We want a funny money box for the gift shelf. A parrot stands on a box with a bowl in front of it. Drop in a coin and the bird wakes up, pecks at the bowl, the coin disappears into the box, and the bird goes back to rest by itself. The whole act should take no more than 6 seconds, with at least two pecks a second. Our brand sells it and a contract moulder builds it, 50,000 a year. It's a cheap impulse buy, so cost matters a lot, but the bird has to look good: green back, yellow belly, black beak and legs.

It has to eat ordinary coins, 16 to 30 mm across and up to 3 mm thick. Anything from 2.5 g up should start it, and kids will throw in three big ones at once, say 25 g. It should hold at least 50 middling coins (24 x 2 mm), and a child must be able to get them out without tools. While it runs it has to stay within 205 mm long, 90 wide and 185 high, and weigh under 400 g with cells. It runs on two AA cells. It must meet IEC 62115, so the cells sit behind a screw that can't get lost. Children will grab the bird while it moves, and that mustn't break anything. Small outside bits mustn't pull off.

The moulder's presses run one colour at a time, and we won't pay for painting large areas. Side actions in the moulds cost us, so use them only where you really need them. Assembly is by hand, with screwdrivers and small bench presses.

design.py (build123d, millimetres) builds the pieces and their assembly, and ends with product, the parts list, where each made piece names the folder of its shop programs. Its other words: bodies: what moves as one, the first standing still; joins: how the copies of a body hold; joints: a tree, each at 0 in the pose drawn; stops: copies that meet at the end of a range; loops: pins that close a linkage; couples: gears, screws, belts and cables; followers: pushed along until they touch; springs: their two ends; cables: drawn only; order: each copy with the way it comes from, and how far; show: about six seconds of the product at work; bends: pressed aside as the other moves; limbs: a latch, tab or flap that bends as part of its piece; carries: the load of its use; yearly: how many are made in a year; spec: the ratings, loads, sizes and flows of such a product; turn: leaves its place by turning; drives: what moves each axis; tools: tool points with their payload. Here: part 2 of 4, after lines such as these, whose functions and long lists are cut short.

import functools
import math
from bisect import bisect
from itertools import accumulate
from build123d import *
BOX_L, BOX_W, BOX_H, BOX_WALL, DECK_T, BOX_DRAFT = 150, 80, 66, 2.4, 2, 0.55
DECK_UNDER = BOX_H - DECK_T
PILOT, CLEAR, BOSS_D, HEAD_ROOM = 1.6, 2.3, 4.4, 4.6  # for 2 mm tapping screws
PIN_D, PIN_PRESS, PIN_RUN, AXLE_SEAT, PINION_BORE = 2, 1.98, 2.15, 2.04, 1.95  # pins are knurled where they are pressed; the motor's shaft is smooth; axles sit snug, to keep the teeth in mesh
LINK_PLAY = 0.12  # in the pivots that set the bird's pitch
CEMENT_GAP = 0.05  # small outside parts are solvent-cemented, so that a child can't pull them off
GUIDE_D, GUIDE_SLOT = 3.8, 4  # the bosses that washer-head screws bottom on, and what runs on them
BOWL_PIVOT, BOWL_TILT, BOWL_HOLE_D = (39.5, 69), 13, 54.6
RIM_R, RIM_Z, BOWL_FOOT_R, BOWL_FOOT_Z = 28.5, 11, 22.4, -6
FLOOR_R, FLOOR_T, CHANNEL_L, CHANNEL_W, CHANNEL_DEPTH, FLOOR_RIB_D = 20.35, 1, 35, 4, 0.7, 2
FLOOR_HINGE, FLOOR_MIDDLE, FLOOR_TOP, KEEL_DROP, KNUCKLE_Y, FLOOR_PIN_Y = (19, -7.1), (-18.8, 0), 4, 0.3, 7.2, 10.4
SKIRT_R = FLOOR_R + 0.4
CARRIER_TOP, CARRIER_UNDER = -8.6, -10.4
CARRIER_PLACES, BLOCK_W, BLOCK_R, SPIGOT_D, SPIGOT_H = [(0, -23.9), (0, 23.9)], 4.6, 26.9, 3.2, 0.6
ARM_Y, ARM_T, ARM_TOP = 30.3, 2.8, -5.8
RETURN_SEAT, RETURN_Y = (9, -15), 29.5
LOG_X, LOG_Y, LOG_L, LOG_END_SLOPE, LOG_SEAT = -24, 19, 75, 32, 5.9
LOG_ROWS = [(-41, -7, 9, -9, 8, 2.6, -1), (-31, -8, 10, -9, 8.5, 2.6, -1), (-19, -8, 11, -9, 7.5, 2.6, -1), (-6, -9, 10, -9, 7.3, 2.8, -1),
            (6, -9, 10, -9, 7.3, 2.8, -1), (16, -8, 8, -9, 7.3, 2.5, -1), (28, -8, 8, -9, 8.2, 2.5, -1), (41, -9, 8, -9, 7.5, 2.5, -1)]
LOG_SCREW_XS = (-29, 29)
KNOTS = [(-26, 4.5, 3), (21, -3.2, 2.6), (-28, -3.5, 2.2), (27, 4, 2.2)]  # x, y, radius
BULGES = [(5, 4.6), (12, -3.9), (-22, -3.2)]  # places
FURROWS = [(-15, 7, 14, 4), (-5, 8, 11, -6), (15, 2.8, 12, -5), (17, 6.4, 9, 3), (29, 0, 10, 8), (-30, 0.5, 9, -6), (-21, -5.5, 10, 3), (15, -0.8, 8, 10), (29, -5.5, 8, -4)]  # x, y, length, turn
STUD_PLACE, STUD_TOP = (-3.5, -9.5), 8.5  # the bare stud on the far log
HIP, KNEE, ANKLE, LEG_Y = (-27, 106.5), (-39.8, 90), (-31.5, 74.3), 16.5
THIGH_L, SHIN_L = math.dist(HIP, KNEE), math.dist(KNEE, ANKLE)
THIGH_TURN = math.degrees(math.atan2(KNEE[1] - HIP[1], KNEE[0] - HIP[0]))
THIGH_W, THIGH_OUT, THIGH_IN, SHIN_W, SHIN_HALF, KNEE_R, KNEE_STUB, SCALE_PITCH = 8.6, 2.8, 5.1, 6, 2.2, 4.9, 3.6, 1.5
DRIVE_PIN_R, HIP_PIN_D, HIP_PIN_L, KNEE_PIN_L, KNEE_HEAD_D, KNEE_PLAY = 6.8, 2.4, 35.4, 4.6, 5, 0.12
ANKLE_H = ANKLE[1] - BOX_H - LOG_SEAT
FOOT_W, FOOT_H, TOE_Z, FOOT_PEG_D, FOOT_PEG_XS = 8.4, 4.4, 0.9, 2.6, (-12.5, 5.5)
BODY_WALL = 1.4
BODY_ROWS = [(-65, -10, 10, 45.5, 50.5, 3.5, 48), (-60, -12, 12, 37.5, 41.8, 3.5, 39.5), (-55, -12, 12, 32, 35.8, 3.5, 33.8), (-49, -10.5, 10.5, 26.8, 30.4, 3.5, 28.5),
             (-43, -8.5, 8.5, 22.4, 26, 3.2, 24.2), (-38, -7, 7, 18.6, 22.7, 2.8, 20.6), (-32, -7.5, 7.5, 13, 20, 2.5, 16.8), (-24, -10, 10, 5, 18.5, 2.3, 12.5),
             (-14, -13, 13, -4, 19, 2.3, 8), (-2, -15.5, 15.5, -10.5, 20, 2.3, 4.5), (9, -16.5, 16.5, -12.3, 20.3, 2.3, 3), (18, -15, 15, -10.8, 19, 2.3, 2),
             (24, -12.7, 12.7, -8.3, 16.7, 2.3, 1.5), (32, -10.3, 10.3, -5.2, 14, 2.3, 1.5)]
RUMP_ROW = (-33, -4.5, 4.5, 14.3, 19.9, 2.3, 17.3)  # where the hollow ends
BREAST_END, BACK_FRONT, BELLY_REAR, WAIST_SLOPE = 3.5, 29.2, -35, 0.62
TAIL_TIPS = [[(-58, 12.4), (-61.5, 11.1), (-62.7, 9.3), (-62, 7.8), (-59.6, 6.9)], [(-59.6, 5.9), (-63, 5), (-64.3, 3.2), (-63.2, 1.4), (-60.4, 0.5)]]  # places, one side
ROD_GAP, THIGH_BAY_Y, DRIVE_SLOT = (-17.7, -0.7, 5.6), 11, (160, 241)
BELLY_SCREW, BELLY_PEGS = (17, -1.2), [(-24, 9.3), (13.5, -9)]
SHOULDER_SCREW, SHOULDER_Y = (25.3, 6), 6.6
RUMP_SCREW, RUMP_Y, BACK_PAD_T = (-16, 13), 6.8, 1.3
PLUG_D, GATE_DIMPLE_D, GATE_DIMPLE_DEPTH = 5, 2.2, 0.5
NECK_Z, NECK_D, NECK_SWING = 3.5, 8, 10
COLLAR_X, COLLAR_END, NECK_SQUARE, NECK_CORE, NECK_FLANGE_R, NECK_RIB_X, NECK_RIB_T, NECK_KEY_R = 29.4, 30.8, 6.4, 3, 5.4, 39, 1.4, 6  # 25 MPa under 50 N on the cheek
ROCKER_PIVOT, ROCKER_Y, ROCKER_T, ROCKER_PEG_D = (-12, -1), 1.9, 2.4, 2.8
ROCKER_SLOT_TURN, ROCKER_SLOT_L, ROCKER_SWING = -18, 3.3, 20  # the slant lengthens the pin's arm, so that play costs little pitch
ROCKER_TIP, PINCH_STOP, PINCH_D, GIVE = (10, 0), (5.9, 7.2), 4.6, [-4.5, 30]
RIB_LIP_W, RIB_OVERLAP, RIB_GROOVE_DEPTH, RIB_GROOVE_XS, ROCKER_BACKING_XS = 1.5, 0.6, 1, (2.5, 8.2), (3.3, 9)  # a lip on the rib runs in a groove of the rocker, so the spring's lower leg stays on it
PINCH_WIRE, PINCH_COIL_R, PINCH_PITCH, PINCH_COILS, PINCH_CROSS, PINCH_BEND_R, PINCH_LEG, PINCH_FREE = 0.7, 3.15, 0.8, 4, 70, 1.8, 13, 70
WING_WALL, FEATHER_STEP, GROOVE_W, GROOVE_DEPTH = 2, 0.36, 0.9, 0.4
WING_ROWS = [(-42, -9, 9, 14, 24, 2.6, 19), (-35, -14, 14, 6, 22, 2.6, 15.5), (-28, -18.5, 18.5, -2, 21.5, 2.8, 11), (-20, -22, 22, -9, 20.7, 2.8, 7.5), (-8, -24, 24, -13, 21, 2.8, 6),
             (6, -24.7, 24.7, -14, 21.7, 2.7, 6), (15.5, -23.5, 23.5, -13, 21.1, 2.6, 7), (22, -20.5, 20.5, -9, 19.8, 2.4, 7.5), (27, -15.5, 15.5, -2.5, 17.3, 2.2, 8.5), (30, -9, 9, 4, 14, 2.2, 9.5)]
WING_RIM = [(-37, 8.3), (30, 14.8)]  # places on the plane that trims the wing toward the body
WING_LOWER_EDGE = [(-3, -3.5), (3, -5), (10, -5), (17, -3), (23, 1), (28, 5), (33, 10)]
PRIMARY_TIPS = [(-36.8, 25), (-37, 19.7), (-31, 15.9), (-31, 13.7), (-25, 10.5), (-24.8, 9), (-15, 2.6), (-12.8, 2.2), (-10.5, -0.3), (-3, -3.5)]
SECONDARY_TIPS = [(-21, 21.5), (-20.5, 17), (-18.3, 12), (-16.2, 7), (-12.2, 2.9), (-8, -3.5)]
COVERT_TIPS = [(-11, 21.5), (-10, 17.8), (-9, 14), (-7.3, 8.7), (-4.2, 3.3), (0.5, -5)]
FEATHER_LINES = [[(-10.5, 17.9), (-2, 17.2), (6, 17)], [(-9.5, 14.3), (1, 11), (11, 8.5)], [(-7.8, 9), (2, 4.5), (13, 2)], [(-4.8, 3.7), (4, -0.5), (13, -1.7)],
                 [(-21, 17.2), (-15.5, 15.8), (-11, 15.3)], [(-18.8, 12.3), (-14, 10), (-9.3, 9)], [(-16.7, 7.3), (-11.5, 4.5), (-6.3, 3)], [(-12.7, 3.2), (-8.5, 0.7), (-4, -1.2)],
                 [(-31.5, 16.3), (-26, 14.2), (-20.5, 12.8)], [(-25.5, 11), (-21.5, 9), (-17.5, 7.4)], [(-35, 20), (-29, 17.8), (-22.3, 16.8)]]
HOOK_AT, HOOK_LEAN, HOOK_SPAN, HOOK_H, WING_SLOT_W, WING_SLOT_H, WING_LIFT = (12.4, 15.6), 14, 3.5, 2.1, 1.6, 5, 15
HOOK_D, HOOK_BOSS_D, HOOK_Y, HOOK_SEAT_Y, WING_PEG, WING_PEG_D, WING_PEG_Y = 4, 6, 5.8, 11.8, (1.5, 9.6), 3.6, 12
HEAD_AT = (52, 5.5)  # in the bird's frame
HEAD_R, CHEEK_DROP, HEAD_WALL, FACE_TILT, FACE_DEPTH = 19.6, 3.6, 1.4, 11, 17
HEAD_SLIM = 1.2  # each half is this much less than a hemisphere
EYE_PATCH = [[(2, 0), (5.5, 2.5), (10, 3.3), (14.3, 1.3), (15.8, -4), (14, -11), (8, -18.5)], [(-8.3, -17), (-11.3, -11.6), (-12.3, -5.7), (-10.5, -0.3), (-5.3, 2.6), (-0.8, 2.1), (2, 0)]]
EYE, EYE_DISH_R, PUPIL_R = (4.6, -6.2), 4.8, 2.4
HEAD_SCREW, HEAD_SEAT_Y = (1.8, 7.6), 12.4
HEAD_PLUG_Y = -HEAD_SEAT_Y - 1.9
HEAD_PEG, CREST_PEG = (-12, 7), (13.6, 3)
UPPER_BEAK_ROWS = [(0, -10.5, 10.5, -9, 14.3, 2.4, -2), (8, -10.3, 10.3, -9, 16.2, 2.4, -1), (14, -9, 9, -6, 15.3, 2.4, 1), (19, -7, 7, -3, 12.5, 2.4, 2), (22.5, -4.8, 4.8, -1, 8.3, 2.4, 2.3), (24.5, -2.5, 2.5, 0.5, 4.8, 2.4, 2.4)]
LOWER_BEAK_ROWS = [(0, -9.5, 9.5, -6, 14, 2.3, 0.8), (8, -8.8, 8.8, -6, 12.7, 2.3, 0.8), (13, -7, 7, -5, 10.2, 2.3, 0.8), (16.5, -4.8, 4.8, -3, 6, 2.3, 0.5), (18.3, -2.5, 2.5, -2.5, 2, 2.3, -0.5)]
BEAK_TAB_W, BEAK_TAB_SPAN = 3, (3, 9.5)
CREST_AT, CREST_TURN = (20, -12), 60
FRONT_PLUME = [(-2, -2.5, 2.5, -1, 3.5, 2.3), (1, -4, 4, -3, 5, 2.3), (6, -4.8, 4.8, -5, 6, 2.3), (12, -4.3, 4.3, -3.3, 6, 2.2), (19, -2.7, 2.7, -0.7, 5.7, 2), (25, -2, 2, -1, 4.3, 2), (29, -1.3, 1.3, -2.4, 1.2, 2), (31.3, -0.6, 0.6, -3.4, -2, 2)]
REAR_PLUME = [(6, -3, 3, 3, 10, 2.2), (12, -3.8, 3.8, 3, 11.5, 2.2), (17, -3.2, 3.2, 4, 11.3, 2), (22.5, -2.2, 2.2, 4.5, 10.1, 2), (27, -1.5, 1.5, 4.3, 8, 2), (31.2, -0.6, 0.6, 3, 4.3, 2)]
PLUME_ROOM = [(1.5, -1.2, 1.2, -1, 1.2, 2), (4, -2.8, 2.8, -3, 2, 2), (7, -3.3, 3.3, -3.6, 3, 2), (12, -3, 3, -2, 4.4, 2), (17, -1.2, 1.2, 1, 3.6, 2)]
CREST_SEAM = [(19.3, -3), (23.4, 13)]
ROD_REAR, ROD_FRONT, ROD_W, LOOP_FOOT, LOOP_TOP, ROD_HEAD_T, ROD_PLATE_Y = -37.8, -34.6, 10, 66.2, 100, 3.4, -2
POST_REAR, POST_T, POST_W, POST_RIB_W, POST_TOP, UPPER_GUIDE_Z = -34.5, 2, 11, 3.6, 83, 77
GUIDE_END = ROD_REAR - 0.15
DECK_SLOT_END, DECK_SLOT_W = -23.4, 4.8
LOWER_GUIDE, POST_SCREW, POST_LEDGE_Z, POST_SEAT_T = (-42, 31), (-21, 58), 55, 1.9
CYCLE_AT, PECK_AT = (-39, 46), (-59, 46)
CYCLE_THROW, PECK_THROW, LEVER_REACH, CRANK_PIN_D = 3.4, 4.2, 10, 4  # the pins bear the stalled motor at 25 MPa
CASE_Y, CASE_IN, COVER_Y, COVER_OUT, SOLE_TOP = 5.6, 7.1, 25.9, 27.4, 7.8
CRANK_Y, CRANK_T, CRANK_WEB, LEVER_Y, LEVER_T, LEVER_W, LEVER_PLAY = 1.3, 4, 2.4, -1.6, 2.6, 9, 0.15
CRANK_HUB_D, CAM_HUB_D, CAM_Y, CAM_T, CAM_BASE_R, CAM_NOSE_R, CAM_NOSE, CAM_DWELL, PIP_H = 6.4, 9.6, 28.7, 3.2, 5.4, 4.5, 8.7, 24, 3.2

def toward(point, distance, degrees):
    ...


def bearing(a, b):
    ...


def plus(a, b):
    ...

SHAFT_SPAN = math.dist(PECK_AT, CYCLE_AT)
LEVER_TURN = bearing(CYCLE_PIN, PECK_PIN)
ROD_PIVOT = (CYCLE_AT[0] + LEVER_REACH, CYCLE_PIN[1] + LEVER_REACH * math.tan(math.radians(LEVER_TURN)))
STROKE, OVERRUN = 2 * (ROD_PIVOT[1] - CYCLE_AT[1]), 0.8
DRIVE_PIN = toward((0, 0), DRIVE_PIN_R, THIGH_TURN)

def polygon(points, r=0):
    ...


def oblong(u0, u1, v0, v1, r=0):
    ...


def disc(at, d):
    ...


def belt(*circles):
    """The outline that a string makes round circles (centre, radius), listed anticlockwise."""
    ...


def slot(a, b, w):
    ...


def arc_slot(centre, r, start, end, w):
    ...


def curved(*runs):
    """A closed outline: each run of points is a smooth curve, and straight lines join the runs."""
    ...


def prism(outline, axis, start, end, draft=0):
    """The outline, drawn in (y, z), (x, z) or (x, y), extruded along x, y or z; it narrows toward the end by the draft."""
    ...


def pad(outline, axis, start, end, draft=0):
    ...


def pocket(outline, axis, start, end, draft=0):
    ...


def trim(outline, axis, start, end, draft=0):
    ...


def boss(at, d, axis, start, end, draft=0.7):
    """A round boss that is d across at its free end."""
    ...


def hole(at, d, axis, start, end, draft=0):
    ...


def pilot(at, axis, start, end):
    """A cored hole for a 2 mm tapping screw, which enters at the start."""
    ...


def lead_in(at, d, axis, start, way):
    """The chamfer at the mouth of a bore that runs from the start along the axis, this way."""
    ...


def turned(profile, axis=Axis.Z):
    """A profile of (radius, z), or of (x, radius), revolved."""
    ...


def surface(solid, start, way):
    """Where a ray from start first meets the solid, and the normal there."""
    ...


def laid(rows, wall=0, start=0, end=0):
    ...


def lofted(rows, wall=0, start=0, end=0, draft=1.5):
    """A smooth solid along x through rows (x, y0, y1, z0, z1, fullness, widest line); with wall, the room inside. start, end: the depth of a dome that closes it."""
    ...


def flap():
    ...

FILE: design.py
def make_bowl_floor():
    """Origin on its hinge."""
    under, x = FLOOR_TOP - FLOOR_T, FLOOR_MIDDLE[0]
    rear, front, bed = x - CHANNEL_L / 2, x + CHANNEL_L / 2, FLOOR_TOP - CHANNEL_DEPTH
    with BuildPart() as floor:
        pad(disc(FLOOR_MIDDLE, 2 * FLOOR_R + 1), "z", under, FLOOR_TOP)
        # The channel's backing, the keel, and two knuckles with their pins
        pad(oblong(rear - 1, front + 1, -CHANNEL_W / 2 - 1, CHANNEL_W / 2 + 1, 1), "z", under, bed - FLOOR_T, 10)
        keel = polygon([(0, under), (0, -KEEL_DROP), (-13, -KEEL_DROP), (rear + 1, bed - FLOOR_T), (rear + 1, under)])
        add(prism(keel, "y", -2, 2) & prism(oblong(rear, -0.3, -0.9, 0.9), "z", under, -1, 1))
        pad(oblong(-1.4, -0.2, -KNUCKLE_Y + 1, KNUCKLE_Y - 1), "z", under, 0, 1)
        for side in (-1, 1):
            pad(oblong(-1.4, 2, *sorted((side * (KNUCKLE_Y - 2), side * (KNUCKLE_Y + 1)))), "z", under, 0, 1)
            pocket(oblong(-1.2, 4, *sorted((side * (KNUCKLE_Y - 0.05), side * 14))), "z", FLOOR_TOP, under, 0.7)
            pocket(oblong(-2, 4, *sorted((side * (KNUCKLE_Y - 0.04), side * 14))), "z", under, 0, 0.7)
        trim(disc(FLOOR_MIDDLE, 2 * FLOOR_R + 0.1), "z", -1, FLOOR_TOP, 0.7)
        for side in (-1, 1):
            pad(disc((0, 0), PIN_D), "y", side * (KNUCKLE_Y - 1.6), side * FLOOR_PIN_Y)
        # The rib lies in a channel and stands only 0.3 proud, so that no coin catches on it
        pocket(oblong(rear, front, -CHANNEL_W / 2, CHANNEL_W / 2, 0.5), "z", FLOOR_TOP, bed, 5)
        add(Pos(0, 0, bed) * turned(slot((rear + 0.5, 0), (front - 0.5, 0), FLOOR_RIB_D - 0.02) & oblong(-50, 5, 0, 5), Axis.X))
    return floor.part


def finger_point(z):
    """Where the finger's face, which stands upright on the cam's nose when the bowl is tipped, lies in the bowl's frame."""
    point = (CYCLE_AT[0] + CAM_NOSE + CAM_NOSE_R + 0.02, z)
    return toward((0, 0), math.dist(BOWL_PIVOT, point), bearing(BOWL_PIVOT, point) - BOWL_TILT)


ARM_UNDERSIDE = [finger_point(26.5), (-72, -26.5), (-62, -14), (-26, CARRIER_UNDER)]
LEDGE_Y, LEDGE_UNDER = 24, RETURN_SEAT[1] - 2.2


def make_bowl_carrier():
    x, (hinge_x, hinge_z) = RETURN_SEAT[0], FLOOR_HINGE
    with BuildPart() as carrier:
        # A skirt round the floor's front half, with an ear under each of the bowl's blocks; behind them the coin's way is open
        pad(disc((0, 0), 2 * BOWL_FOOT_R), "z", CARRIER_UNDER, BOWL_FOOT_Z, 0.7)
        pocket(oblong(-30, BLOCK_W / 2 + 0.15, -30, 30), "z", BOWL_FOOT_Z, CARRIER_UNDER, 0.7)
        for side in (-1, 1):
            pad(polygon([(-3, side * 20), (7, side * 19), (7, side * 21), (3, side * BLOCK_R), (-3, side * BLOCK_R)], 0.8), "z", CARRIER_UNDER, CARRIER_TOP)
        pad(polygon([(-22, ARM_Y), (-8, 22), (x + 3.5, 17), (x + 3.5, LEDGE_Y - 0.45), (3, LEDGE_Y - 0.45), (3, ARM_Y)]), "z", CARRIER_UNDER, CARRIER_TOP)
        add(prism(disc((0, 0), 2 * SKIRT_R), "z", BOWL_FOOT_Z, CARRIER_UNDER, 0.7), mode=Mode.SUBTRACT)
        # Seats for the floor's pins, which the bowl's foot closes
        for side in (-1, 1):
            pad(oblong(hinge_x - 2.3, hinge_x + 2.3, *sorted((side * (KNUCKLE_Y + 0.2), side * (FLOOR_PIN_Y + 1.3)))), "z", CARRIER_UNDER, BOWL_FOOT_Z, 0.7)
        pocket(oblong(hinge_x - PIN_D / 2 - 0.1, hinge_x + PIN_D / 2 + 0.1, -FLOOR_PIN_Y - 0.25, FLOOR_PIN_Y + 0.25), "z", BOWL_FOOT_Z, hinge_z - PIN_D / 2 - 0.1)
        # Arm with the finger that rides on the cam, and a pad that meets the deck when the bowl is level
        level = DECK_UNDER - BOWL_PIVOT[1]
        side_view = polygon([*ARM_UNDERSIDE, (3, CARRIER_UNDER), (3, CARRIER_TOP), (-1, CARRIER_TOP), (-16, ARM_TOP), (-23, ARM_TOP), (-24, level), (-27, level), (-28, ARM_TOP), (-68, ARM_TOP), finger_point(47.8)])
        add(prism(side_view, "y", 20, 40) & prism(oblong(-90, 10, ARM_Y - ARM_T / 2 - 0.1, ARM_Y + ARM_T / 2 + 0.1), "z", -28, 0, 0.55))
        # Ledge for the spring that levels the bowl
        hanger = polygon([(22, CARRIER_TOP), (22, CARRIER_UNDER), (LEDGE_Y - 0.45, CARRIER_UNDER), (LEDGE_Y, LEDGE_UNDER), (LEDGE_Y + 1.6, LEDGE_UNDER), (LEDGE_Y + 1.45, CARRIER_TOP)])
        add(prism(hanger, "x", x - 4, x + 4) & prism(oblong(x - 3.5, x + 3.5, 15, 30), "z", LEDGE_UNDER, 0, 0.6))
        slope = 3.3 * math.tan(math.radians(BOWL_TILT))
        pad(polygon([(x - 3.3, LEDGE_UNDER), (x + 3.3, LEDGE_UNDER), (x + 3.3, RETURN_SEAT[1] - slope), (x - 3.3, RETURN_SEAT[1] + slope)]), "y", 25, RETURN_Y + 3.2)
        add(Pos(x, RETURN_Y, RETURN_SEAT[1]) * Rot(0, BOWL_TILT, 0) * turned([(0, -0.5), (1.85, -0.5), (1, 2), (0, 2)]))
        for place in CARRIER_PLACES:
            hole(place, CLEAR, "z", CARRIER_UNDER, CARRIER_TOP)
            hole(place, SPIGOT_D + 0.1, "z", CARRIER_TOP, CARRIER_TOP - SPIGOT_H - 0.1)
    return carrier.part


# ---- Logs and legs

def log_ends(inset):
    x, run = LOG_L / 2 - inset, math.tan(math.radians(LOG_END_SLOPE))
    return prism(polygon([(-x - 2 * run, -2), (x + 2 * run, -2), (x - 12 * run, 12), (-x + 12 * run, 12)]), "y", -20, 20)


FOOT_PLACE = (ANKLE[0] - LOG_X, LEG_Y - LOG_Y)


@functools.cache
def log():
    """The far log without its stud; y points outward."""
    skin = lofted(LOG_ROWS)
    with BuildPart() as wood:
        add(skin & log_ends(0))
        fillet([edge for end in wood.faces().filter_by(GeomType.PLANE) if end.normal_at().Z > 0.3 for edge in end.edges() if edge.length > 15 and edge.geom_type != GeomType.LINE and (edge @ 0.5).Z > 3], 1.2)
        for x, y, length, turn in FURROWS:
            point, normal = surface(skin, (x, y, 20), (0, 0, -1))
            add(Pos(point + normal * 1.1) * Rot(0, 0, turn) * turned(curved([(-length, 0), (0, 1.65), (length, 0)]), Axis.X), mode=Mode.SUBTRACT)
        for x, y, r in KNOTS:
            point, normal = surface(skin, (x, y, 20), (0, 0, -1))
            knot = turned([(0, -1.3), (r + 0.6, -1.3), (0.55 * r, 0.6), (0.38 * r, 0.6), (0, 0.2)])
            add(Plane(point, z_dir=normal + Vector(0, 0, 0.25)) * knot)
        for place in BULGES:
            add(Pos(*place, 0) * turned(curved([(0, -1)], [(6.2, -1), (5.6, 2.6), (3.4, 5.4)], [(0, 5.6)])))
        x, y = FOOT_PLACE
        pocket(belt(((x - 13, y), 4.4), ((x + 13, y), 7)), "z", LOG_SEAT, 12)  # seat of the foot
        add(lofted([(*r[:4], min(r[4], LOG_SEAT + 0.4) if -20 < r[0] < 20 else r[4], *r[5:]) for r in LOG_ROWS], 1.7) & log_ends(1.7), mode=Mode.SUBTRACT)
        for screw_x in LOG_SCREW_XS:
            boss((screw_x, 0), BOSS_D, "z", 6.9, -1)
            hole((screw_x, 0), PILOT, "z", -1, 5.2)
        for peg_x in FOOT_PEG_XS:
            boss((x + peg_x, y), 4.8, "z", LOG_SEAT - 0.9, 2.8)
            hole((x + peg_x, y), FOOT_PEG_D + CEMENT_GAP, "z", 2, LOG_SEAT)
        trim(oblong(-50, 50, -20, 20), "z", 0, 12)
    return wood.part


def make_near_log():
    with BuildPart() as near:
        add(log().mirror(Plane.XZ))
    return near.part


def make_far_log():
    with BuildPart() as far:
        add(log())
        add(prism(disc(STUD_PLACE, 9), "z", 0, STUD_TOP - 2.5, 3) - lofted(LOG_ROWS, 0.9))
        pad(disc(STUD_PLACE, 4), "z", STUD_TOP - 2.5, STUD_TOP, 2)
        hole(STUD_PLACE, 6, "z", 0, STUD_TOP - 4, 3)
        hole(STUD_PLACE, PILOT, "z", 0, STUD_TOP)
        add(Pos(-LOG_X, -LOG_Y, -BOX_H) * flap(), mode=Mode.SUBTRACT)  # it stands on the raised flap
    return far.part


def ribbed(start, end, radius, depth):
    """Points of a profile with a scale at each pitch; radius(x) is its crest."""
    count = round((end - start) / SCALE_PITCH)
    xs = [start + (end - start) * k / count for k in range(count + 1)]
    return [[(a, radius(a) - depth), ((a + b) / 2, radius((a + b) / 2)), (b, radius(b) - depth)] for a, b in zip(xs, xs[1:])]


def scaled_rod(start, end, radius):
    """A rod along x with a row of scales and ball ends."""
    first, last = radius(start) - 0.3, radius(end) - 0.3
    arcs = [[toward((start, 0), first, turn) for turn in (180, 135, 90)], *ribbed(start, end, radius, 0.3), [toward((end, 0), last, turn) for turn in (90, 45, 0)]]
    return turned(Face(Wire([*(Edge.make_three_point_arc(*arc) for arc in arcs), Edge.make_line(arcs[-1][-1], arcs[0][0])])), Axis.X)


def ankle_slot():
    return prism(oblong(-9.6, 3.3, -SHIN_HALF - 0.25, SHIN_HALF + 0.25, 1), "z", 6, 0, 0.6)


def make_foot():
    """Origin under the ankle pin."""
    with BuildPart() as foot:
        pad(slot((-8, 0), (2.6, 0), FOOT_W), "z", TOE_Z + 0.1, FOOT_H, 3)
        fillet(foot.edges().group_by(Axis.Z)[-1], 1)
        pad(slot((-8, 0), (2.6, 0), FOOT_W), "z", TOE_Z + 0.1, 0, 3)
        for side in (-1, 1):
            add(Pos(4, side * 1.4, TOE_Z) * Rot(0, 0, side * 9) * Rot(180, 0, 0) * scaled_rod(1.5, 10.5, lambda x: 4 - ((x - 6) / 4.4) ** 2))
        add(Pos(0, 0, TOE_Z) * Rot(180, 0, 0) * scaled_rod(-13.3, -10.3, lambda x: 3.4))
        trim(oblong(-20, 20, -10, 10), "z", 0, 8)
        add(ankle_slot(), mode=Mode.SUBTRACT)
        hole((0, ANKLE_H), PIN_PRESS, "y", -6, 6)
        for x in FOOT_PEG_XS:
            pad(disc((x, 0), FOOT_PEG_D), "z", 0, -3)
        chamfer(foot.edges().group_by(Axis.Z)[0], 0.3)
    return foot.part


def cladding(length, width, height):
    """The scaly outside of a leg: part of a rod whose axis lies behind z = 0."""
    r = (width**2 / 4 + height**2) / (2 * height)
    y = 0.29 * width
    z = height - r + math.sqrt(r**2 - y**2)
    grooves = [prism(polygon([(side * (y - 0.1), z - 0.5), (side * (y + 1), z + 0.1), (side * (y - 0.4), z + 1)]), "x", -10, 40) for side in (-1, 1)]  # part each ring into scales
    return (Pos(0, 0, height - r) * Rot(180, 0, 0) * scaled_rod(0, length, lambda x: r) & prism(oblong(-10, 40, -10, 10), "z", 0, 10)) - grooves


def make_thigh():
    """Origin on the hip, x toward the knee, z outward."""
    with BuildPart() as thigh:
        add(cladding(THIGH_L, THIGH_W, THIGH_OUT))
        pad(slot((0, 0), (THIGH_L + 0.5, 0), 1.5), "z", 1.5, THIGH_OUT + 0.1, 8)
        pad(slot((0, 0), (THIGH_L - 11, 0), 7.4), "z", 0, -THIGH_IN, 1)
        pocket(slot((0, 0), (THIGH_L - 11, 0), 4.8), "z", -THIGH_IN, 0, 1)
        for x in (0, DRIVE_PIN_R):
            pad(disc((x, 0), 5.4), "z", 0, -THIGH_IN, 1)
            hole((x, 0), PIN_PRESS, "z", -THIGH_IN, HIP_PIN_L / 2 - LEG_Y + 0.3)
            hole((x, 0), PIN_PRESS + 0.3, "z", -THIGH_IN, 0.3 - THIGH_IN, 30)
        boss((THIGH_L, 0), GUIDE_D, "z", 0, -KNEE_STUB, 0.55)
        hole((THIGH_L, 0), PIN_PRESS, "z", -KNEE_STUB, 1.6)
    return thigh.part


SHIN_SLANT = [(4.1, 4), (8.7, -4)]  # the cladding ends on it, and lets the knee fold


def knee_recess():
    """Play beside the thigh, over all of its sweep."""
    sweep = polygon([(-12, 7), *SHIN_SLANT, (-12, -7)])
    return prism(sweep, "z", -KNEE_PLAY, 1) + prism(disc((0, 0), 2 * KNEE_R + 0.2), "z", -KNEE_PLAY, 1)


def make_left_shin():
    """Origin on the knee, x toward the ankle, z outward."""
    with BuildPart() as shin:
        add(cladding(SHIN_L - 1, SHIN_W, SHIN_HALF))
        trim(polygon([*SHIN_SLANT, (SHIN_L - 2.2, -4), (SHIN_L - 2.2, 4)]), "z", 0, 4)
        pad(slot((7.6, 0), (SHIN_L - 3, 0), 1.3), "z", 1, SHIN_HALF + 0.08, 8)
        pad(belt(((SHIN_L - 3, 0), 2.4), ((SHIN_L, 0), 2.15)), "z", 0, SHIN_HALF, 3)
        pad(belt(((0, 0), 3.6), ((SHIN_L, 0), 2.2)), "z", 0, -SHIN_HALF, 3)
        add(turned(curved([(KNEE_R, 0), (4.6, -2.4), (3.7, -4.4)], [(0, -4.4)], [(0, 0)])))
        add(knee_recess(), mode=Mode.SUBTRACT)
        hole((0, 0), GUIDE_SLOT, "z", -5, 0)
        lead_in((0, 0), GUIDE_SLOT, "z", -KNEE_PLAY, -1)
        hole((0, 0), KNEE_HEAD_D + 0.4, "z", -5, 0.15 - KNEE_STUB)
        hole((SHIN_L, 0), PIN_D + LINK_PLAY, "z", -3, 3)
    return shin.part


def make_right_shin():
    with BuildPart() as shin:
        add(make_left_shin().mirror(Plane.XZ))
    return shin.part


# ---- Body

@functools.cache
def body_skin():
    return lofted(BODY_ROWS, end=BREAST_END)


@functools.cache
def body_room(wall=BODY_WALL):
    return lofted([RUMP_ROW, *(r for r in BODY_ROWS if r[0] > RUMP_ROW[0] + 2)], wall, end=BREAST_END - wall / 2)


def waistline(rise, start, end):
    """The body's widest line in the side view, raised a little."""
    return [(r[0], r[6] + rise) for r in laid(BODY_ROWS, end=BREAST_END) if start < r[0] < end]


def back_zone(gap=0):
    """What the back takes of the body: the tail, and all above the waist as far as the breast."""
    line = waistline(0.7 - gap, BELLY_REAR + 1, BACK_FRONT - 4)
    front = BACK_FRONT + gap
    rear = (BELLY_REAR + gap, line[0][1] + WAIST_SLOPE * (line[0][0] - BELLY_REAR))
    return prism(curved([rear, *line], [line[-1], (front - 1.7, 3.3 - gap), (front, 8)], [(front + 0.3, 60)], [(-70, 60)], [(-70, 10)], [(rear[0] - 0.3, 10)]), "y", -20, 20)


def thigh_bay(side, grow=0, top=()):
    """The recess in which a thigh swings; top carries it on upward."""
    ends = [(0, 0), *top, *(toward((0, 0), 30, turn) for turn in (161, 234))]
    return prism(belt(*((end, 5 + grow) for end in ends)), "y", side * 18, side * (THIGH_BAY_Y - grow), 2)


def belly_bay(side, grow=0):
    return thigh_bay(side, grow, [(-1, 20)])


def above_belly(side):
    """The back's zone, leant by the belly's draft."""
    return Rot(-side * 0.6, 0, -side * 0.6) * back_zone(0.04)


def rod_gap(side):
    return prism(oblong(ROD_GAP[0], ROD_GAP[1], -14, 2.5, 0.8), "y", 0, side * ROD_GAP[2], 3)


def back_screws(side):
    return [(RUMP_SCREW, RUMP_Y)] + [(SHOULDER_SCREW, SHOULDER_Y)] * (side < 0)


def belly(side):
    """A belly half."""
    fill = body_room(BODY_WALL / 2)
    with BuildPart() as half:
        add(body_skin() & prism(oblong(-40, 40, -20, 30), "y", 0, side * 20))
        add(body_room() - belly_bay(side, 1.6) - prism(oblong(COLLAR_X, 40, -20, 30), "y", side * 20, -side, 0.6), mode=Mode.SUBTRACT)
        for (x, z), y in back_screws(side):  # a web under each ear for the back's screws
            add(prism(oblong(x - 1.05, x + 1.05, z - 8.5, z), "y", side * 16, 0, 0.55) & fill)
        add([above_belly(side), belly_bay(side), rod_gap(side)], mode=Mode.SUBTRACT)
        for (x, z), y in back_screws(side):
            boss((x, z), BOSS_D, "y", 0, side * (y - 0.05))
            pad(oblong(x - 0.85, x + 0.85, z - 5, z), "y", 0, side * (y - 0.4), 0.55)
            pilot((x, z), "y", side * y, 0)
        # Hip bearing; the left one leaves room for the rocker
        end = ROCKER_Y + ROCKER_T + 0.2 if side > 0 else -ROD_HEAD_T / 2 - 0.2
        boss((0, 0), 5.25, "y", side * (THIGH_BAY_Y - 1), end)
        hole((0, 0), HIP_PIN_D + LINK_PLAY + 0.18, "y", 0, side * (THIGH_BAY_Y + 0.5), 0.52)
        lead_in((0, 0), HIP_PIN_D + 0.25, "y", end, side)
        # Slot for the thighs' drive pin, with a rim
        add(prism(arc_slot((0, 0), DRIVE_PIN_R, *DRIVE_SLOT, HIP_PIN_D + 3.3), "y", side * (THIGH_BAY_Y - 1), side * (ROD_GAP[2] + 0.4), 0.7) & fill)
        pocket(arc_slot((0, 0), DRIVE_PIN_R, *DRIVE_SLOT, HIP_PIN_D + 0.9), "y", side * 14, side * 4, 0.7)
        # Square seat of the neck peg
        pocket(oblong(COLLAR_X - 1, 34, NECK_Z - NECK_SQUARE / 2 - 0.04, NECK_Z + NECK_SQUARE / 2 + 0.04), "y", 0, side * (NECK_SQUARE / 2 + 0.04))
        hole((0, NECK_Z), NECK_D + 0.1, "x", COLLAR_END, 34)
        # The rib that the breast spring pinches, and the screw that joins the halves
        if side > 0:
            for top, end in ((PINCH_D / 2 + 0.05, 0.2), (RIB_LIP_W - PINCH_D / 2, -RIB_OVERLAP)):  # the spring's rib, and its lip
                add(prism(oblong(PINCH_STOP[0] - 0.05, PINCH_STOP[1] + 0.1, -PINCH_D / 2 - 0.05, top), "y", THIGH_BAY_Y - 0.8, ROCKER_Y + ROCKER_T + end, 0.55))
            add(prism(oblong(PINCH_STOP[0] + 0.1, PINCH_STOP[1] + 0.2, -PINCH_D / 2 - 0.2, PINCH_D / 2 + 0.2), "y", 18, THIGH_BAY_Y - 1.2, 0.55) & fill)
            add(prism(disc(BELLY_SCREW, BOSS_D + 0.38), "y", 18, -1.5, 0.55) & fill)
            pilot(BELLY_SCREW, "y", -1.5, 7)
        else:
            add(prism(disc(BELLY_SCREW, 7.4), "y", -18, -1.5, 0.7) & fill)
            hole(BELLY_SCREW, HEAD_ROOM + 0.2, "y", -18, -3, 0.7)
            hole(BELLY_SCREW, CLEAR, "y", -4, 0)
        for peg in BELLY_PEGS:
            add(prism(disc(peg, 4.2), "y", side * 14, 0, 0.7) & fill)
            if side > 0:
                pad(disc(peg, 1.9), "y", 0, -2.2, 2)
            else:
                hole(peg, 2, "y", 0, -2.8)
    return half.part


def make_left_belly():
    return belly(1)


def make_right_belly():
    return belly(-1)


HOOK = Pos(HOOK_AT[0], 0, HOOK_AT[1]) * Rot(0, HOOK_LEAN, 0)


def back_openings(side, outside=18):
    """All that goes sideways into the back: screw holes, a wing's bearing, and the arc that limits its lift."""
    rest = bearing(HOOK_AT, WING_PEG)
    cuts = [prism(disc(HOOK_AT, HOOK_D + 0.2), "y", side * outside, side * (HOOK_Y - 0.5)),
            prism(arc_slot(HOOK_AT, math.dist(HOOK_AT, WING_PEG), rest - WING_LIFT + 0.4, rest - 0.4, WING_PEG_D + 0.24), "y", side * outside, side * 10.5)]
    for at, y in back_screws(side):
        cuts += [prism(disc(at, CLEAR), "y", side * outside, side * (y - 0.3)), prism(disc(at, PLUG_D if at == SHOULDER_SCREW else HEAD_ROOM - 0.4), "y", side * outside, side * (y + BACK_PAD_T))]
    return cuts


def tail_covert(y, tip):
    rows = [r for r in laid(BODY_ROWS, end=BREAST_END) if tip - 2 < r[0] < -32.5]
    shares = [k / (len(rows) - 1) for k in range(len(rows))]
    spread = [y * (1 - 0.5 * s) for s in shares]
    half = [0.6 + 2.3 * math.sin(math.pi * s**0.7) ** 0.8 if 0 < s < 1 else 0.6 for s in shares]
    proud = [0.9 * min(1, 2.4 * (1 - s) - 0.7) - 0.12 * abs(y) * s for s in shares]
    return lofted([(r[0], c - w, c + w, r[6] - 0.5, r[4] + p, 2.6, r[6] + 0.3) for r, c, w, p in zip(rows, spread, half, proud)])


def tail_groove(y):
    points = [surface(body_skin(), (x, y * share, 70), (0, 0, -1)) for x, share in ((-46, 0.65), (-50, 0.8), (-54, 0.93), (-58, 1), (-62, 1))]
    path = Edge.make_spline([p + n * 0.25 for p, n in points])
    return Solid.sweep(Face(Wire.make_circle(0.75, Plane(path @ 0, z_dir=path % 0))), Wire([path]))


def make_back():
    fill = body_room(BODY_WALL / 2)
    with BuildPart() as back:
        add(body_skin())
        tips = [*TAIL_TIPS, *([(x, -y) for x, y in tip[::-1]] for tip in TAIL_TIPS[::-1])]
        pocket(curved(*tips, [(-58, -15)], [(-70, -15)], [(-70, 15)], [(-58, 15)]), "z", 30, 55)
        for y in (-6.3, 0, 6.3):
            add(tail_groove(y), mode=Mode.SUBTRACT)
        for y, tip in ((0, -53), (-5.2, -50), (5.2, -50)):
            add(tail_covert(y, tip))
        add(body_room(), mode=Mode.SUBTRACT)
        for side in (-1, 1):  # bosses for the wings, and flat pads for their barbs and for the screws
            add(prism(disc(HOOK_AT, HOOK_BOSS_D), "y", side * (HOOK_Y + 0.2), side * HOOK_SEAT_Y, 0.7))
            for x, y, foot in [(HOOK_AT[0], HOOK_Y, HOOK_AT[1] - 3.4), *((at[0], y, 0) for at, y in back_screws(side))]:
                add(prism(oblong(x - 3.6, x + 3.6, *sorted((side * (y - 0.08), side * 18))), "z", 21, foot, 0.55) & fill)
        add(back_zone(), mode=Mode.INTERSECT)
        for side in (-1, 1):
            add([*back_openings(side), thigh_bay(side)], mode=Mode.SUBTRACT)
    return back.part

def make_neck_peg():
    half, r, rib_end = NECK_SQUARE / 2, NECK_D / 2, NECK_RIB_X + NECK_RIB_T + 0.2
    with BuildPart() as peg:
        add(turned([(COLLAR_X - 1.55, 0), (COLLAR_X - 1.45, NECK_FLANGE_R), (COLLAR_X - 0.14, NECK_FLANGE_R), (COLLAR_X - 0.04, 0)], Axis.X))
        pad(oblong(-half, half, -half, half, 0.6), "x", COLLAR_X - 1, COLLAR_END + 0.5)
        add(turned([(COLLAR_END + 0.02, 0), (COLLAR_END + 0.08, r), (NECK_RIB_X - 1.5, r), (NECK_RIB_X - 1.4, NECK_FLANGE_R), (NECK_RIB_X - 0.25, NECK_FLANGE_R), (NECK_RIB_X - 0.18, r), (rib_end - 0.02, r),
                    (rib_end + 0.05, NECK_FLANGE_R), (rib_end + 1.2, NECK_FLANGE_R), (rib_end + 1.3, 0)], Axis.X))
        pad(oblong(NECK_RIB_X - 0.8, rib_end + 0.6, 0, NECK_KEY_R), "y", -1, 1)
        hole((0, 0), NECK_CORE + 0.5, "x", rib_end + 2, COLLAR_X - 2, 1)
    return peg.part


def make_shoulder_plug():
    with BuildPart() as plug:
        pad(disc(SHOULDER_SCREW, PLUG_D - CEMENT_GAP), "y", -SHOULDER_Y - BACK_PAD_T - 1.9, -16)
        add(Pos(0, -0.3, 0) * body_skin(), mode=Mode.INTERSECT)
    return plug.part


@functools.cache
def wing_body(depth):
    return lofted(WING_ROWS, depth, draft=4)


def wing_side(lift=0):
    """All that lies outside the wing's rim."""
    (x0, y0), (x1, y1) = WING_RIM
    slope = (y1 - y0) / (x1 - x0)
    return prism(polygon([(-60, y0 + (-60 - x0) * slope + lift), (60, y0 + (60 - x0) * slope + lift), (60, 60), (-60, 60)]), "z", -40, 50)


def scallops(tips, back=0):
    """The outline of all that lies in front of a row of round feather tips."""
    tips = [plus(tip, (-back, 0)) for tip in tips]
    arcs = [[a, toward(((a[0] + b[0]) / 2, (a[1] + b[1]) / 2), 0.2 * math.dist(a, b), bearing(a, b) - 75), b] for a, b in zip(tips, tips[1:])]
    return curved(*arcs, [(tips[-1][0], -20)], [(40, -20)], [(40, 30)], [(tips[0][0], 30)])


def feather_line(points):
    """A groove that runs out toward the shoulder."""
    way = bearing(points[0], points[-1]) + 90
    sides = [[toward(p, side * share * GROOVE_W / 2, way) for p, share in zip(points, (1, 0.9, 0.4))] for side in (1, -1)]
    return curved(sides[0], sides[1][::-1])


def wing_slots():
    spans = [sorted((side * (HOOK_SPAN / 2 - 0.2), side * (HOOK_SPAN / 2 + WING_SLOT_W + 0.1))) for side in (-1, 1)]
    return [HOOK * prism(oblong(*span, -HOOK_H / 2 - 0.3, WING_SLOT_H - HOOK_H / 2 - 0.3), "y", 26, HOOK_Y - 0.15, 0.55) for span in spans]


@functools.cache
def make_left_wing():
    outline = prism(curved(*([p] for p in PRIMARY_TIPS[:-1]), WING_LOWER_EDGE, [(33, 30)]), "y", 0, 30)
    fill = wing_body(WING_WALL - 0.5)
    with BuildPart() as wing:
        # Three tiers of feathers, each a step lower than the one before it
        add(wing_body(0) & wing_side() & outline)
        for tier, tips in enumerate((COVERT_TIPS, SECONDARY_TIPS), 1):
            behind = prism(oblong(-45, 5, -15, 28), "y", 1, 29) - prism(scallops(tips), "y", 0, 30)
            add(behind - wing_body(tier * FEATHER_STEP), mode=Mode.SUBTRACT)
            add((prism(scallops(tips, GROOVE_W), "y", 2, 28) & behind) - wing_body(tier * FEATHER_STEP + GROOVE_DEPTH + 0.1), mode=Mode.SUBTRACT)
        for tier, lines in enumerate((FEATHER_LINES[:4], FEATHER_LINES[4:8], FEATHER_LINES[8:])):
            add([prism(feather_line(line), "y", 0, 30) - wing_body(tier * FEATHER_STEP + GROOVE_DEPTH) for line in lines], mode=Mode.SUBTRACT)
        add(wing_body(WING_WALL), mode=Mode.SUBTRACT)
        # A split pivot, whose barbs are moulded through the slots, and a peg
        catch, seat, barb = HOOK_Y - 0.15, HOOK_SEAT_Y + 0.15, HOOK_D / 2 + 0.45
        pivot = prism(disc((0, 0), HOOK_D + 0.3), "y", 24, catch - 1.6, 0.55) + prism(oblong(-1.9, 1.9, 0, 3.1), "y", 24, seat, 0.55)
        pivot += prism(polygon([(-barb, catch), (-barb, catch - 0.3), (-1.6, catch - 1.6), (1.6, catch - 1.6), (barb, catch - 0.3), (barb, catch)]), "z", -HOOK_H / 2, HOOK_H / 2)
        add(HOOK * (pivot - prism(oblong(-0.7, 0.7, -4, 4), "y", 3, 24, 0.55)) & fill)
        add(wing_slots(), mode=Mode.SUBTRACT)
        add(prism(disc(WING_PEG, WING_PEG_D + 0.2), "y", 25, WING_PEG_Y, 0.55) & fill)
        web = Pos(*WING_PEG) * Rot(0, 0, bearing(HOOK_AT, WING_PEG)) * oblong(-0.65, 0.65, -5, 5)  # braces the peg against its stops
        add(prism(web, "y", 26, 17, 0.55) & fill)
        hole(WING_PEG, 1.7, "y", WING_PEG_Y, 21.5, 0.55)
    return wing.part


def make_right_wing():
    with BuildPart() as wing:
        add(make_left_wing().mirror(Plane.XZ))
    return wing.part


def across_rocker(xs):
    """A band between two x of the bird's frame, in the rocker's."""
    return oblong(*(x - ROCKER_PIVOT[0] for x in xs), -30, 30)


def rib_groove():
    return prism(across_rocker(RIB_GROOVE_XS), "z", 0, RIB_GROOVE_DEPTH, 5)


def make_rocker():
    """Origin on its pivot. The pin through the thighs lifts its slot, and the peg on its tip lifts the breast spring.
    Hole and slot are set off by half their play, which the bird's weight takes up."""
    drive, tip, hip = [(p[0] - ROCKER_PIVOT[0], p[1] - ROCKER_PIVOT[1]) for p in (DRIVE_PIN, ROCKER_TIP, (0, 0))]
    eye, flank = (0, LINK_PLAY / 2), toward(drive, LINK_PLAY / 2, ROCKER_SLOT_TURN - 90)
    slot_ends = [toward(flank, run, ROCKER_SLOT_TURN) for run in (-ROCKER_SLOT_L - 0.3, 0.3)]
    reach, rest = math.hypot(*hip), bearing((0, 0), hip)
    peg_end = ROCKER_Y + ROCKER_T - THIGH_BAY_Y + 1
    outline = belt(((0, 0), 2.8), *((end, 2.6) for end in slot_ends), (toward((0, 0), reach, rest - ROCKER_SWING - 1), 2.8), (tip, 2.7), (hip, 3.3))
    with BuildPart() as rocker:
        pad(outline, "z", 0, ROCKER_T)
        pad((outline & across_rocker(ROCKER_BACKING_XS)).faces()[0], "z", ROCKER_T, ROCKER_T + RIB_GROOVE_DEPTH, 5)  # keeps the wall behind the groove
        add(rib_groove(), mode=Mode.SUBTRACT)
        pad(disc(tip, PINCH_D - 0.04), "z", RIB_GROOVE_DEPTH, peg_end)
        chamfer(rocker.edges().group_by(Axis.Z)[0], 0.5)
        hole(tip, 2, "z", peg_end, 0, 1)
        hole(eye, ROCKER_PEG_D + LINK_PLAY, "z", 0, ROCKER_T)
        lead_in(eye, ROCKER_PEG_D + LINK_PLAY, "z", ROCKER_T, -1)
        pocket(slot(*slot_ends, HIP_PIN_D + LINK_PLAY), "z", 0, ROCKER_T)
        pocket(arc_slot((0, 0), reach, rest - ROCKER_SWING - 1, rest + 1, HIP_PIN_D + 0.5), "z", 0, ROCKER_T)  # the hip pin passes through
    return rocker.part


PINCH_WRAP = 360 * PINCH_COILS + 180 + 2 * PINCH_CROSS
PINCH_RISE = PINCH_PITCH * PINCH_WRAP / 360
PINCH_HALF = (PINCH_D + PINCH_WIRE) / 2
PINCH_START = toward((0, 0), PINCH_COIL_R, PINCH_CROSS - 90)
PINCH_STRAIGHT = (PINCH_HALF - PINCH_START[1] - PINCH_BEND_R * (1 - math.cos(math.radians(PINCH_CROSS)))) / math.sin(math.radians(PINCH_CROSS))
PINCH_KNEE = toward(PINCH_START, PINCH_STRAIGHT, PINCH_CROSS)
PINCH_BEND_AT = toward(PINCH_KNEE, PINCH_BEND_R, PINCH_CROSS - 90)


def make_breast_spring():
    """Origin on the hip. Its legs cross, so that spreading them winds the coil tighter."""
    leg = [(PINCH_LEG, PINCH_HALF), (PINCH_BEND_AT[0], PINCH_HALF), toward(PINCH_BEND_AT, PINCH_BEND_R, 90 + PINCH_CROSS / 2), PINCH_KNEE, PINCH_START]
    first, last = [(x, y, 0) for x, y in leg], [(x, -y, PINCH_RISE) for x, y in leg[::-1]]
    steps = round(PINCH_WRAP / 30)
    turns = [Vector(*toward((0, 0), PINCH_COIL_R, PINCH_CROSS - 90 - PINCH_WRAP * k / steps), PINCH_RISE * k / steps) for k in range(steps + 1)]
    ways = [Vector(toward((0, 0), PINCH_COIL_R * math.radians(PINCH_WRAP / steps), turn)) for turn in (180 + PINCH_CROSS, -PINCH_CROSS)]
    with BuildPart() as spring:
        with BuildLine() as path:
            Line(*first[:2])
            ThreePointArc(*first[1:4])
            Line(*first[3:])
            add(Edge.make_spline(turns, ways, parameters=list(range(steps + 1)), scale=False))
            Line(*last[:2])
            ThreePointArc(*last[1:4])
            Line(*last[3:])
        with BuildSketch(Plane(first[0], z_dir=(-1, 0, 0))):
            Circle(PINCH_WIRE / 2)
        sweep(path=path.wire())
    return spring.part


# ---- Head

FACE = Rot(0, FACE_TILT, 0)
UPPER_BEAK_AT = FACE * Pos(0, 0, -FACE_DEPTH - 0.05) * Rot(0, 90, 0)
LOWER_BEAK_AT = UPPER_BEAK_AT * Rot(180, 0, 0)
CREST_FRAME = Pos(CREST_AT[0], 0, CREST_AT[1]) * Rot(0, -CREST_TURN, 0)


@functools.cache
def skull(side, inset=0):
    """One side of the head's outside, or with an inset of a room in it: round above, with full cheeks, and flat where the beaks sit."""
    r, flat = HEAD_R - inset, max(inset, 0) - FACE_DEPTH
    egg = turned(slot((0, -CHEEK_DROP), (0, 0), 2 * r) & oblong(0, 30, -30, 30))
    egg = Pos(0, -side * HEAD_SLIM, 0) * Rot(0, 0, -side * 90) * egg
    return FACE * (egg & prism(polygon([(0, flat), (side * 25, flat + 0.3), (side * 25, 25), (0, 25)]), "x", -25, 25))


def crest_tab(side, grow=0):
    return prism(slot(CREST_PEG, plus(CREST_PEG, (6, -0.4)), 5 + 2 * grow), "y", 0, side * (1.3 + grow))


def beak_slots():
    return [at * prism(oblong(-2, 1, BEAK_TAB_SPAN[0] - 0.1, BEAK_TAB_SPAN[1] + 0.1), "y", -BEAK_TAB_W / 2 - 0.05, BEAK_TAB_W / 2 + 0.05) for at in (UPPER_BEAK_AT, LOWER_BEAK_AT)]


def head_plug_seat():
    return prism(disc(HEAD_SCREW, PLUG_D), "y", -22, -HEAD_SEAT_Y - 1.9)


def head(side):
    """A head half."""
    fill, neck_z = skull(side, HEAD_WALL / 2), NECK_Z - HEAD_AT[1]
    with BuildPart() as half:
        add(skull(side))
        add(skull(side, -0.55) & prism(curved(*EYE_PATCH), "y", side * 3, side * 25))
        # The eye: a shallow dish round a domed pupil
        point, normal = surface(skull(side, -0.55), (EYE[0], side * 30, EYE[1]), (0, -side, 0))
        eye = Plane(point, z_dir=normal)
        add(eye * turned(curved([(EYE_DISH_R + 0.6, 1), (EYE_DISH_R - 0.4, -0.6), (PUPIL_R, -1.3)], [(PUPIL_R, -1.3), (1.4, -0.55), (0, -0.25)], [(0, 1)])), mode=Mode.SUBTRACT)
        add(skull(side, HEAD_WALL) - eye * turned([(0, -2.5), (3.5, -2.5), (7, -1.2), (0, -1.2)]), mode=Mode.SUBTRACT)
        # The wall and a rib bear on the neck peg; the rib's notch limits the swing
        x = NECK_RIB_X - HEAD_AT[0]
        add(prism(oblong(x - 0.1, x + NECK_RIB_T + 0.1, neck_z - 7, HEAD_PEG[1]), "y", side * 15, 0, 0.55) & fill)
        hole((0, neck_z), NECK_D + 0.2, "x", -21, x + 2)
        pocket(oblong(x - 1, x + 2, neck_z, neck_z + NECK_KEY_R + 0.3), "y", 0, side * toward((0, 0), math.hypot(1, NECK_KEY_R), bearing((0, 0), (1, NECK_KEY_R)) - NECK_SWING - 0.2)[0])
        # Slots for the tabs of beaks and crest
        add([*beak_slots(), crest_tab(side, 0.08)], mode=Mode.SUBTRACT)
        for peg, top in ((HEAD_PEG, 0), (CREST_PEG, 1.38)):
            add(prism(disc(peg, 4.3), "y", side * 16, side * top, 0.7) & fill)
            if side > 0:
                pad(disc(peg, 1.9), "y", top, -top - 2.2, 0.7)
            else:
                hole(peg, 2, "y", -top, -top - 2.8)
        if side > 0:
            add(prism(disc(HEAD_SCREW, BOSS_D + 0.1), "y", 19, 0, 0.55) & fill)
            boss(HEAD_SCREW, 3.9, "y", 0, 1.5 - HEAD_SEAT_Y, 0.7)
            pilot(HEAD_SCREW, "y", 1.5 - HEAD_SEAT_Y, 9 - HEAD_SEAT_Y)
        else:
            add(prism(disc(HEAD_SCREW, 7.6), "y", -19, 1.5 - HEAD_SEAT_Y, 0.7) & fill)
            add(head_plug_seat(), mode=Mode.SUBTRACT)
            hole(HEAD_SCREW, HEAD_ROOM - 0.4, "y", -20, -HEAD_SEAT_Y)
            hole(HEAD_SCREW, CLEAR, "y", -20, 0)
    return half.part


def make_left_head():
    return head(1)


def make_right_head():
    return head(-1)


def make_head_plug():
    with BuildPart() as plug:
        pad(disc(HEAD_SCREW, PLUG_D - CEMENT_GAP), "y", HEAD_PLUG_Y, -22)
        add(skull(-1, -0.2), mode=Mode.INTERSECT)
        hole(HEAD_SCREW, GATE_DIMPLE_D, "y", HEAD_PLUG_Y, HEAD_PLUG_Y - GATE_DIMPLE_DEPTH, 10)  # for the gate's stub
    return plug.part


def mouth_line(rows, rise=0.8):
    line = [(r[0], r[6] + rise) for r in rows]
    return [(-6, line[0][1]), *line[:-1], plus(line[-1], (0.6, 0))]


def mouth(rows, rise=0.8):
    """All on the mouth's side of a beak."""
    line = mouth_line(rows, rise)
    return prism(curved(line, [(50, line[-1][1])], [(50, -30)], [(-40, -30)], [(-40, line[0][1])]), "y", -40, 40)


def beak_room(rows, wall):
    return lofted(rows[:-1], wall) & prism(oblong(wall, rows[-2][0] - 1, -20, 20), "z", -10, 20, 0.6)


def beak(rows):
    """A scoop, open toward the mouth, with a T-shaped tab that the head's halves trap."""
    low, high = BEAK_TAB_SPAN
    with BuildPart() as bill:
        add(lofted(rows) & prism(oblong(0, 40, -20, 20), "z", -3, 20, 0.6))
        add([beak_room(rows, 1.4), mouth(rows)], mode=Mode.SUBTRACT)
        pad(oblong(-2, 1, -BEAK_TAB_W / 2, BEAK_TAB_W / 2), "z", low, high, 0.6)
        pad(oblong(-HEAD_WALL - 1.55, -HEAD_WALL - 0.15, -4, 4), "z", low, high, 0.6)
    return bill.part


def make_upper_beak():
    return beak(UPPER_BEAK_ROWS)


def make_lower_beak():
    return beak(LOWER_BEAK_ROWS)


def plume(rows, start=0):
    """A horn of elliptic sections."""
    rings = []
    for x, y0, y1, z0, z1, n, mid in laid(rows, start=start):
        across = [Vector(x, y1 * math.cos(t := k * math.pi / 8), mid + (z1 - mid) * math.sin(t)) for k in range(17)]
        ways = [Vector(0, 0, way * (z1 - mid) * math.pi / 8) for way in (1, -1)]
        rings.append(Wire([Edge.make_spline(points, ends, parameters=list(range(9)), scale=False) for points, ends in ((across[:9], ways), (across[8:], ways[::-1]))]))
    return CREST_FRAME * Solid.make_loft(rings)


@functools.cache
def plumes():
    return plume(FRONT_PLUME, 1) + plume(REAR_PLUME, 1)


def head_room():
    """The head's outline, drawn through sideways so that its halves slide past the crest."""
    return [FACE * prism(slot((0, -CHEEK_DROP), (0, 0), 2 * HEAD_R + 0.2), "y", side * 6, 0, 0.6) for side in (-1, 1)]


def cover_zone(gap=0):
    (u0, v0), (u1, v1) = CREST_SEAM
    return CREST_FRAME * prism(polygon([(-15, -15), (u0 + gap, -15), (u0 + gap, v0), (u1 + gap, v1), (u1 + gap, 25), (-15, 25)]), "y", 0, -10)


def crest(side):
    with BuildPart() as feathers:
        add(plumes())
        add(cover_zone(0.15 * (side > 0)), mode=Mode.SUBTRACT if side > 0 else Mode.INTERSECT)
        add(head_room(), mode=Mode.SUBTRACT)
        add(crest_tab(side))
        add(plume(PLUME_ROOM), mode=Mode.SUBTRACT)
        hole(CREST_PEG, 2.1, "y", 0, side * 2)
    return feathers.part


def make_crest():
    return crest(1)


def make_crest_cover():
    return crest(-1)


# ---- Rod, post and lever

def rod_loop():
    half = ROD_W / 2
    loop = prism(slot((0, LOOP_FOOT + half), (0, LOOP_TOP - half), ROD_W), "x", ROD_REAR, ROD_FRONT)
    loop = loop.fillet(0.7, [e for f in loop.faces().filter_by(Axis.X) for e in f.edges()])
    return loop - prism(slot((0, LOOP_FOOT + half), (0, LOOP_TOP - half), GUIDE_SLOT), "x", ROD_REAR, ROD_FRONT)


def make_rod():
    pivot, half = plus(HIP, ROCKER_PIVOT), ROD_HEAD_T / 2
    guide_top = plus(LOWER_GUIDE, (0, STROKE))
    with BuildPart() as rod:
        add(rod_loop())
        # Head, inside the body: it carries the hip pin and the rocker
        round_drive_pin = [toward(HIP, r, THIGH_TURN - turn) for r, turn in ((9, 4), (8.7, 28), (7.8, 46), (5.4, 46))]
        neck = polygon([(ROD_REAR + 0.2, LOOP_TOP - 1.5), (ROD_FRONT - 0.2, LOOP_TOP - 1.5), *round_drive_pin,
                        (HIP[0], HIP[1] - 2.6), (HIP[0], HIP[1] + 2.8), (ROD_FRONT + 2, HIP[1] + 4.5), (ROD_REAR + 1, HIP[1] + 4.5), plus(pivot, (-2.3, 1.3)), plus(pivot, (-2.3, -1.3))])
        for outline in (neck, disc(pivot, 5), disc(HIP, 5.8)):
            pad(outline, "y", 0, half, 0.6)
            pad(outline, "y", 0, -half, 0.6)
        hole(HIP, HIP_PIN_D + LINK_PLAY, "y", -2, 2)
        lead_in(HIP, HIP_PIN_D + LINK_PLAY, "y", half, -1)
        pad(disc(pivot, ROCKER_PEG_D), "y", half, ROCKER_Y + ROCKER_T + 0.3)
        # Foot, under the deck, with the lever's pivot and the lower guide slot
        plate = (ROD_PLATE_Y, ROD_PLATE_Y - 2.8)
        rear, front, broad = ROD_REAR + 0.1, ROD_FRONT - 0.1, ROD_REAR - 2.6
        pad(polygon([(front, guide_top[1] + 4), (front, LOOP_FOOT + 5), (rear, LOOP_FOOT + 5), (rear, LOOP_FOOT + 2.3), (broad, BOX_H - 0.5), (broad, guide_top[1] + 3.4)]), "y", *plate)
        pad(slot(plus(LOWER_GUIDE, (0, -0.3)), guide_top, 8.4), "y", *plate)
        pad(belt((guide_top, 4.2), (ROD_PIVOT, 3.3), ((ROD_REAR + 1, ROD_PIVOT[1] + 1), 2)), "y", *plate)
        pocket(slot(plus(LOWER_GUIDE, (0, -OVERRUN)), plus(guide_top, (0, OVERRUN)), GUIDE_SLOT), "y", *plate)
        boss(ROD_PIVOT, GUIDE_D, "y", ROD_PLATE_Y, LEVER_Y + LEVER_T + 0.2, 0.55)
        pad(disc(ROD_PIVOT, 5.6), "y", ROD_PLATE_Y, LEVER_Y - 0.15)
        hole(ROD_PIVOT, PILOT, "y", 2, -5)
    return rod.part


POST_FOOT_Z, POST_FRONT = 58, POST_REAR + POST_T


def make_guide_post():
    with BuildPart() as post:
        half = POST_W / 2
        pad(curved([(half, POST_FOOT_Z)], [(half, POST_TOP - 4), (3.9, POST_TOP - 1.3), (0, POST_TOP), (-3.9, POST_TOP - 1.3), (-half, POST_TOP - 4)], [(-half, POST_FOOT_Z)]), "x", POST_REAR, POST_FRONT)
        rib = prism(polygon([(POST_FRONT, BOX_H - 1), (-28.7, BOX_H - 1), (-29.8, POST_TOP - 0.3), (POST_FRONT, POST_TOP - 0.3)]), "y", -3, 3)
        add(rib & prism(oblong(-POST_RIB_W / 2, POST_RIB_W / 2, 60, 90), "x", POST_FRONT, -27, 2))
        pad(oblong(-DECK_SLOT_W / 2 + 0.1, DECK_SLOT_W / 2 - 0.1, DECK_UNDER, BOX_H + 0.1), "x", POST_FRONT, DECK_SLOT_END - 0.2, 0.55)  # fills the slot that the rod's head passes
        pad(oblong(CASE_Y - 2.5, CASE_Y, POST_LEDGE_Z, POST_SCREW[1] + 4), "x", POST_REAR, POST_SCREW[0] + 3, 0.55)  # bracket
        hole(POST_SCREW, CLEAR, "y", 0, CASE_Y)
        hole(POST_SCREW, HEAD_ROOM - 0.4, "y", 0, CASE_Y - POST_SEAT_T)
        boss((0, UPPER_GUIDE_Z), GUIDE_D, "x", POST_REAR, GUIDE_END, 0.55)
        hole((0, UPPER_GUIDE_Z), PILOT, "x", ROD_REAR - 1, POST_FRONT + 0.6)
    return post.part


def make_lever():
    """Origin on the rod's pivot, x along its two slots."""
    lean = 1 / math.cos(math.radians(LEVER_TURN - 180))
    with BuildPart() as lever:
        far = (LEVER_REACH + SHAFT_SPAN + PECK_THROW) * lean
        with BuildSketch():
            with Locations((far / 2 - 0.3, 0)):
                SlotCenterToCenter(far - 0.6, LEVER_W)
            Circle(GUIDE_SLOT / 2, mode=Mode.SUBTRACT)
            for middle, throw in ((LEVER_REACH, CYCLE_THROW), (LEVER_REACH + SHAFT_SPAN, PECK_THROW)):
                with Locations((middle + 0.3, 0)):
                    SlotCenterToCenter(2 * throw + 1.6, CRANK_PIN_D + LEVER_PLAY, mode=Mode.SUBTRACT)
        extrude(amount=LEVER_T)
    return lever.part



def teeth(module, count, shift):
    """Involute teeth of 20 degrees with backlash; the first points along x."""
    pitch_r, pressure = module * count / 2, math.radians(20)
    base_r, root_r, tip_r = pitch_r * math.cos(pressure), pitch_r + module * (shift - 1.25), pitch_r + module * (shift + (0.85 if shift > 0 else 1))
    involute = lambda r: math.tan(angle := math.acos(min(base_r / r, 1))) - angle
    half = lambda r: math.degrees((math.pi / 2 + 2 * shift * math.tan(pressure) - 0.08) / count + involute(pitch_r) - involute(r))
    low = max(base_r, root_r)
    flank, edges = [low, (low + tip_r) / 2, tip_r], []
    for k in range(count):
        at = lambda r, side, step=0: toward((0, 0), r, (k + step) * 360 / count + side * half(r))
        edges += [Edge.make_three_point_arc(*(at(r, -1) for r in flank)), Edge.make_line(at(tip_r, -1), at(tip_r, 1)), Edge.make_three_point_arc(*(at(r, 1) for r in flank[::-1]))]
        gap = [at(low, 1), at(root_r, 1), at(root_r, -1, 1), at(low, -1, 1)] if low > root_r else [at(low, 1), at(low, -1, 1)]
        edges += [Edge.make_line(a, b) for a, b in zip(gap, gap[1:])]
    return Face(Wire(edges))


def bore(d, start, end):
    """A bore with a lead-in at its start."""
    way = math.copysign(1, end - start)
    add(turned([(0, start), (d / 2 + 0.3, start), (d / 2, start + way * 0.3), (d / 2, end), (0, end)]), mode=Mode.SUBTRACT)
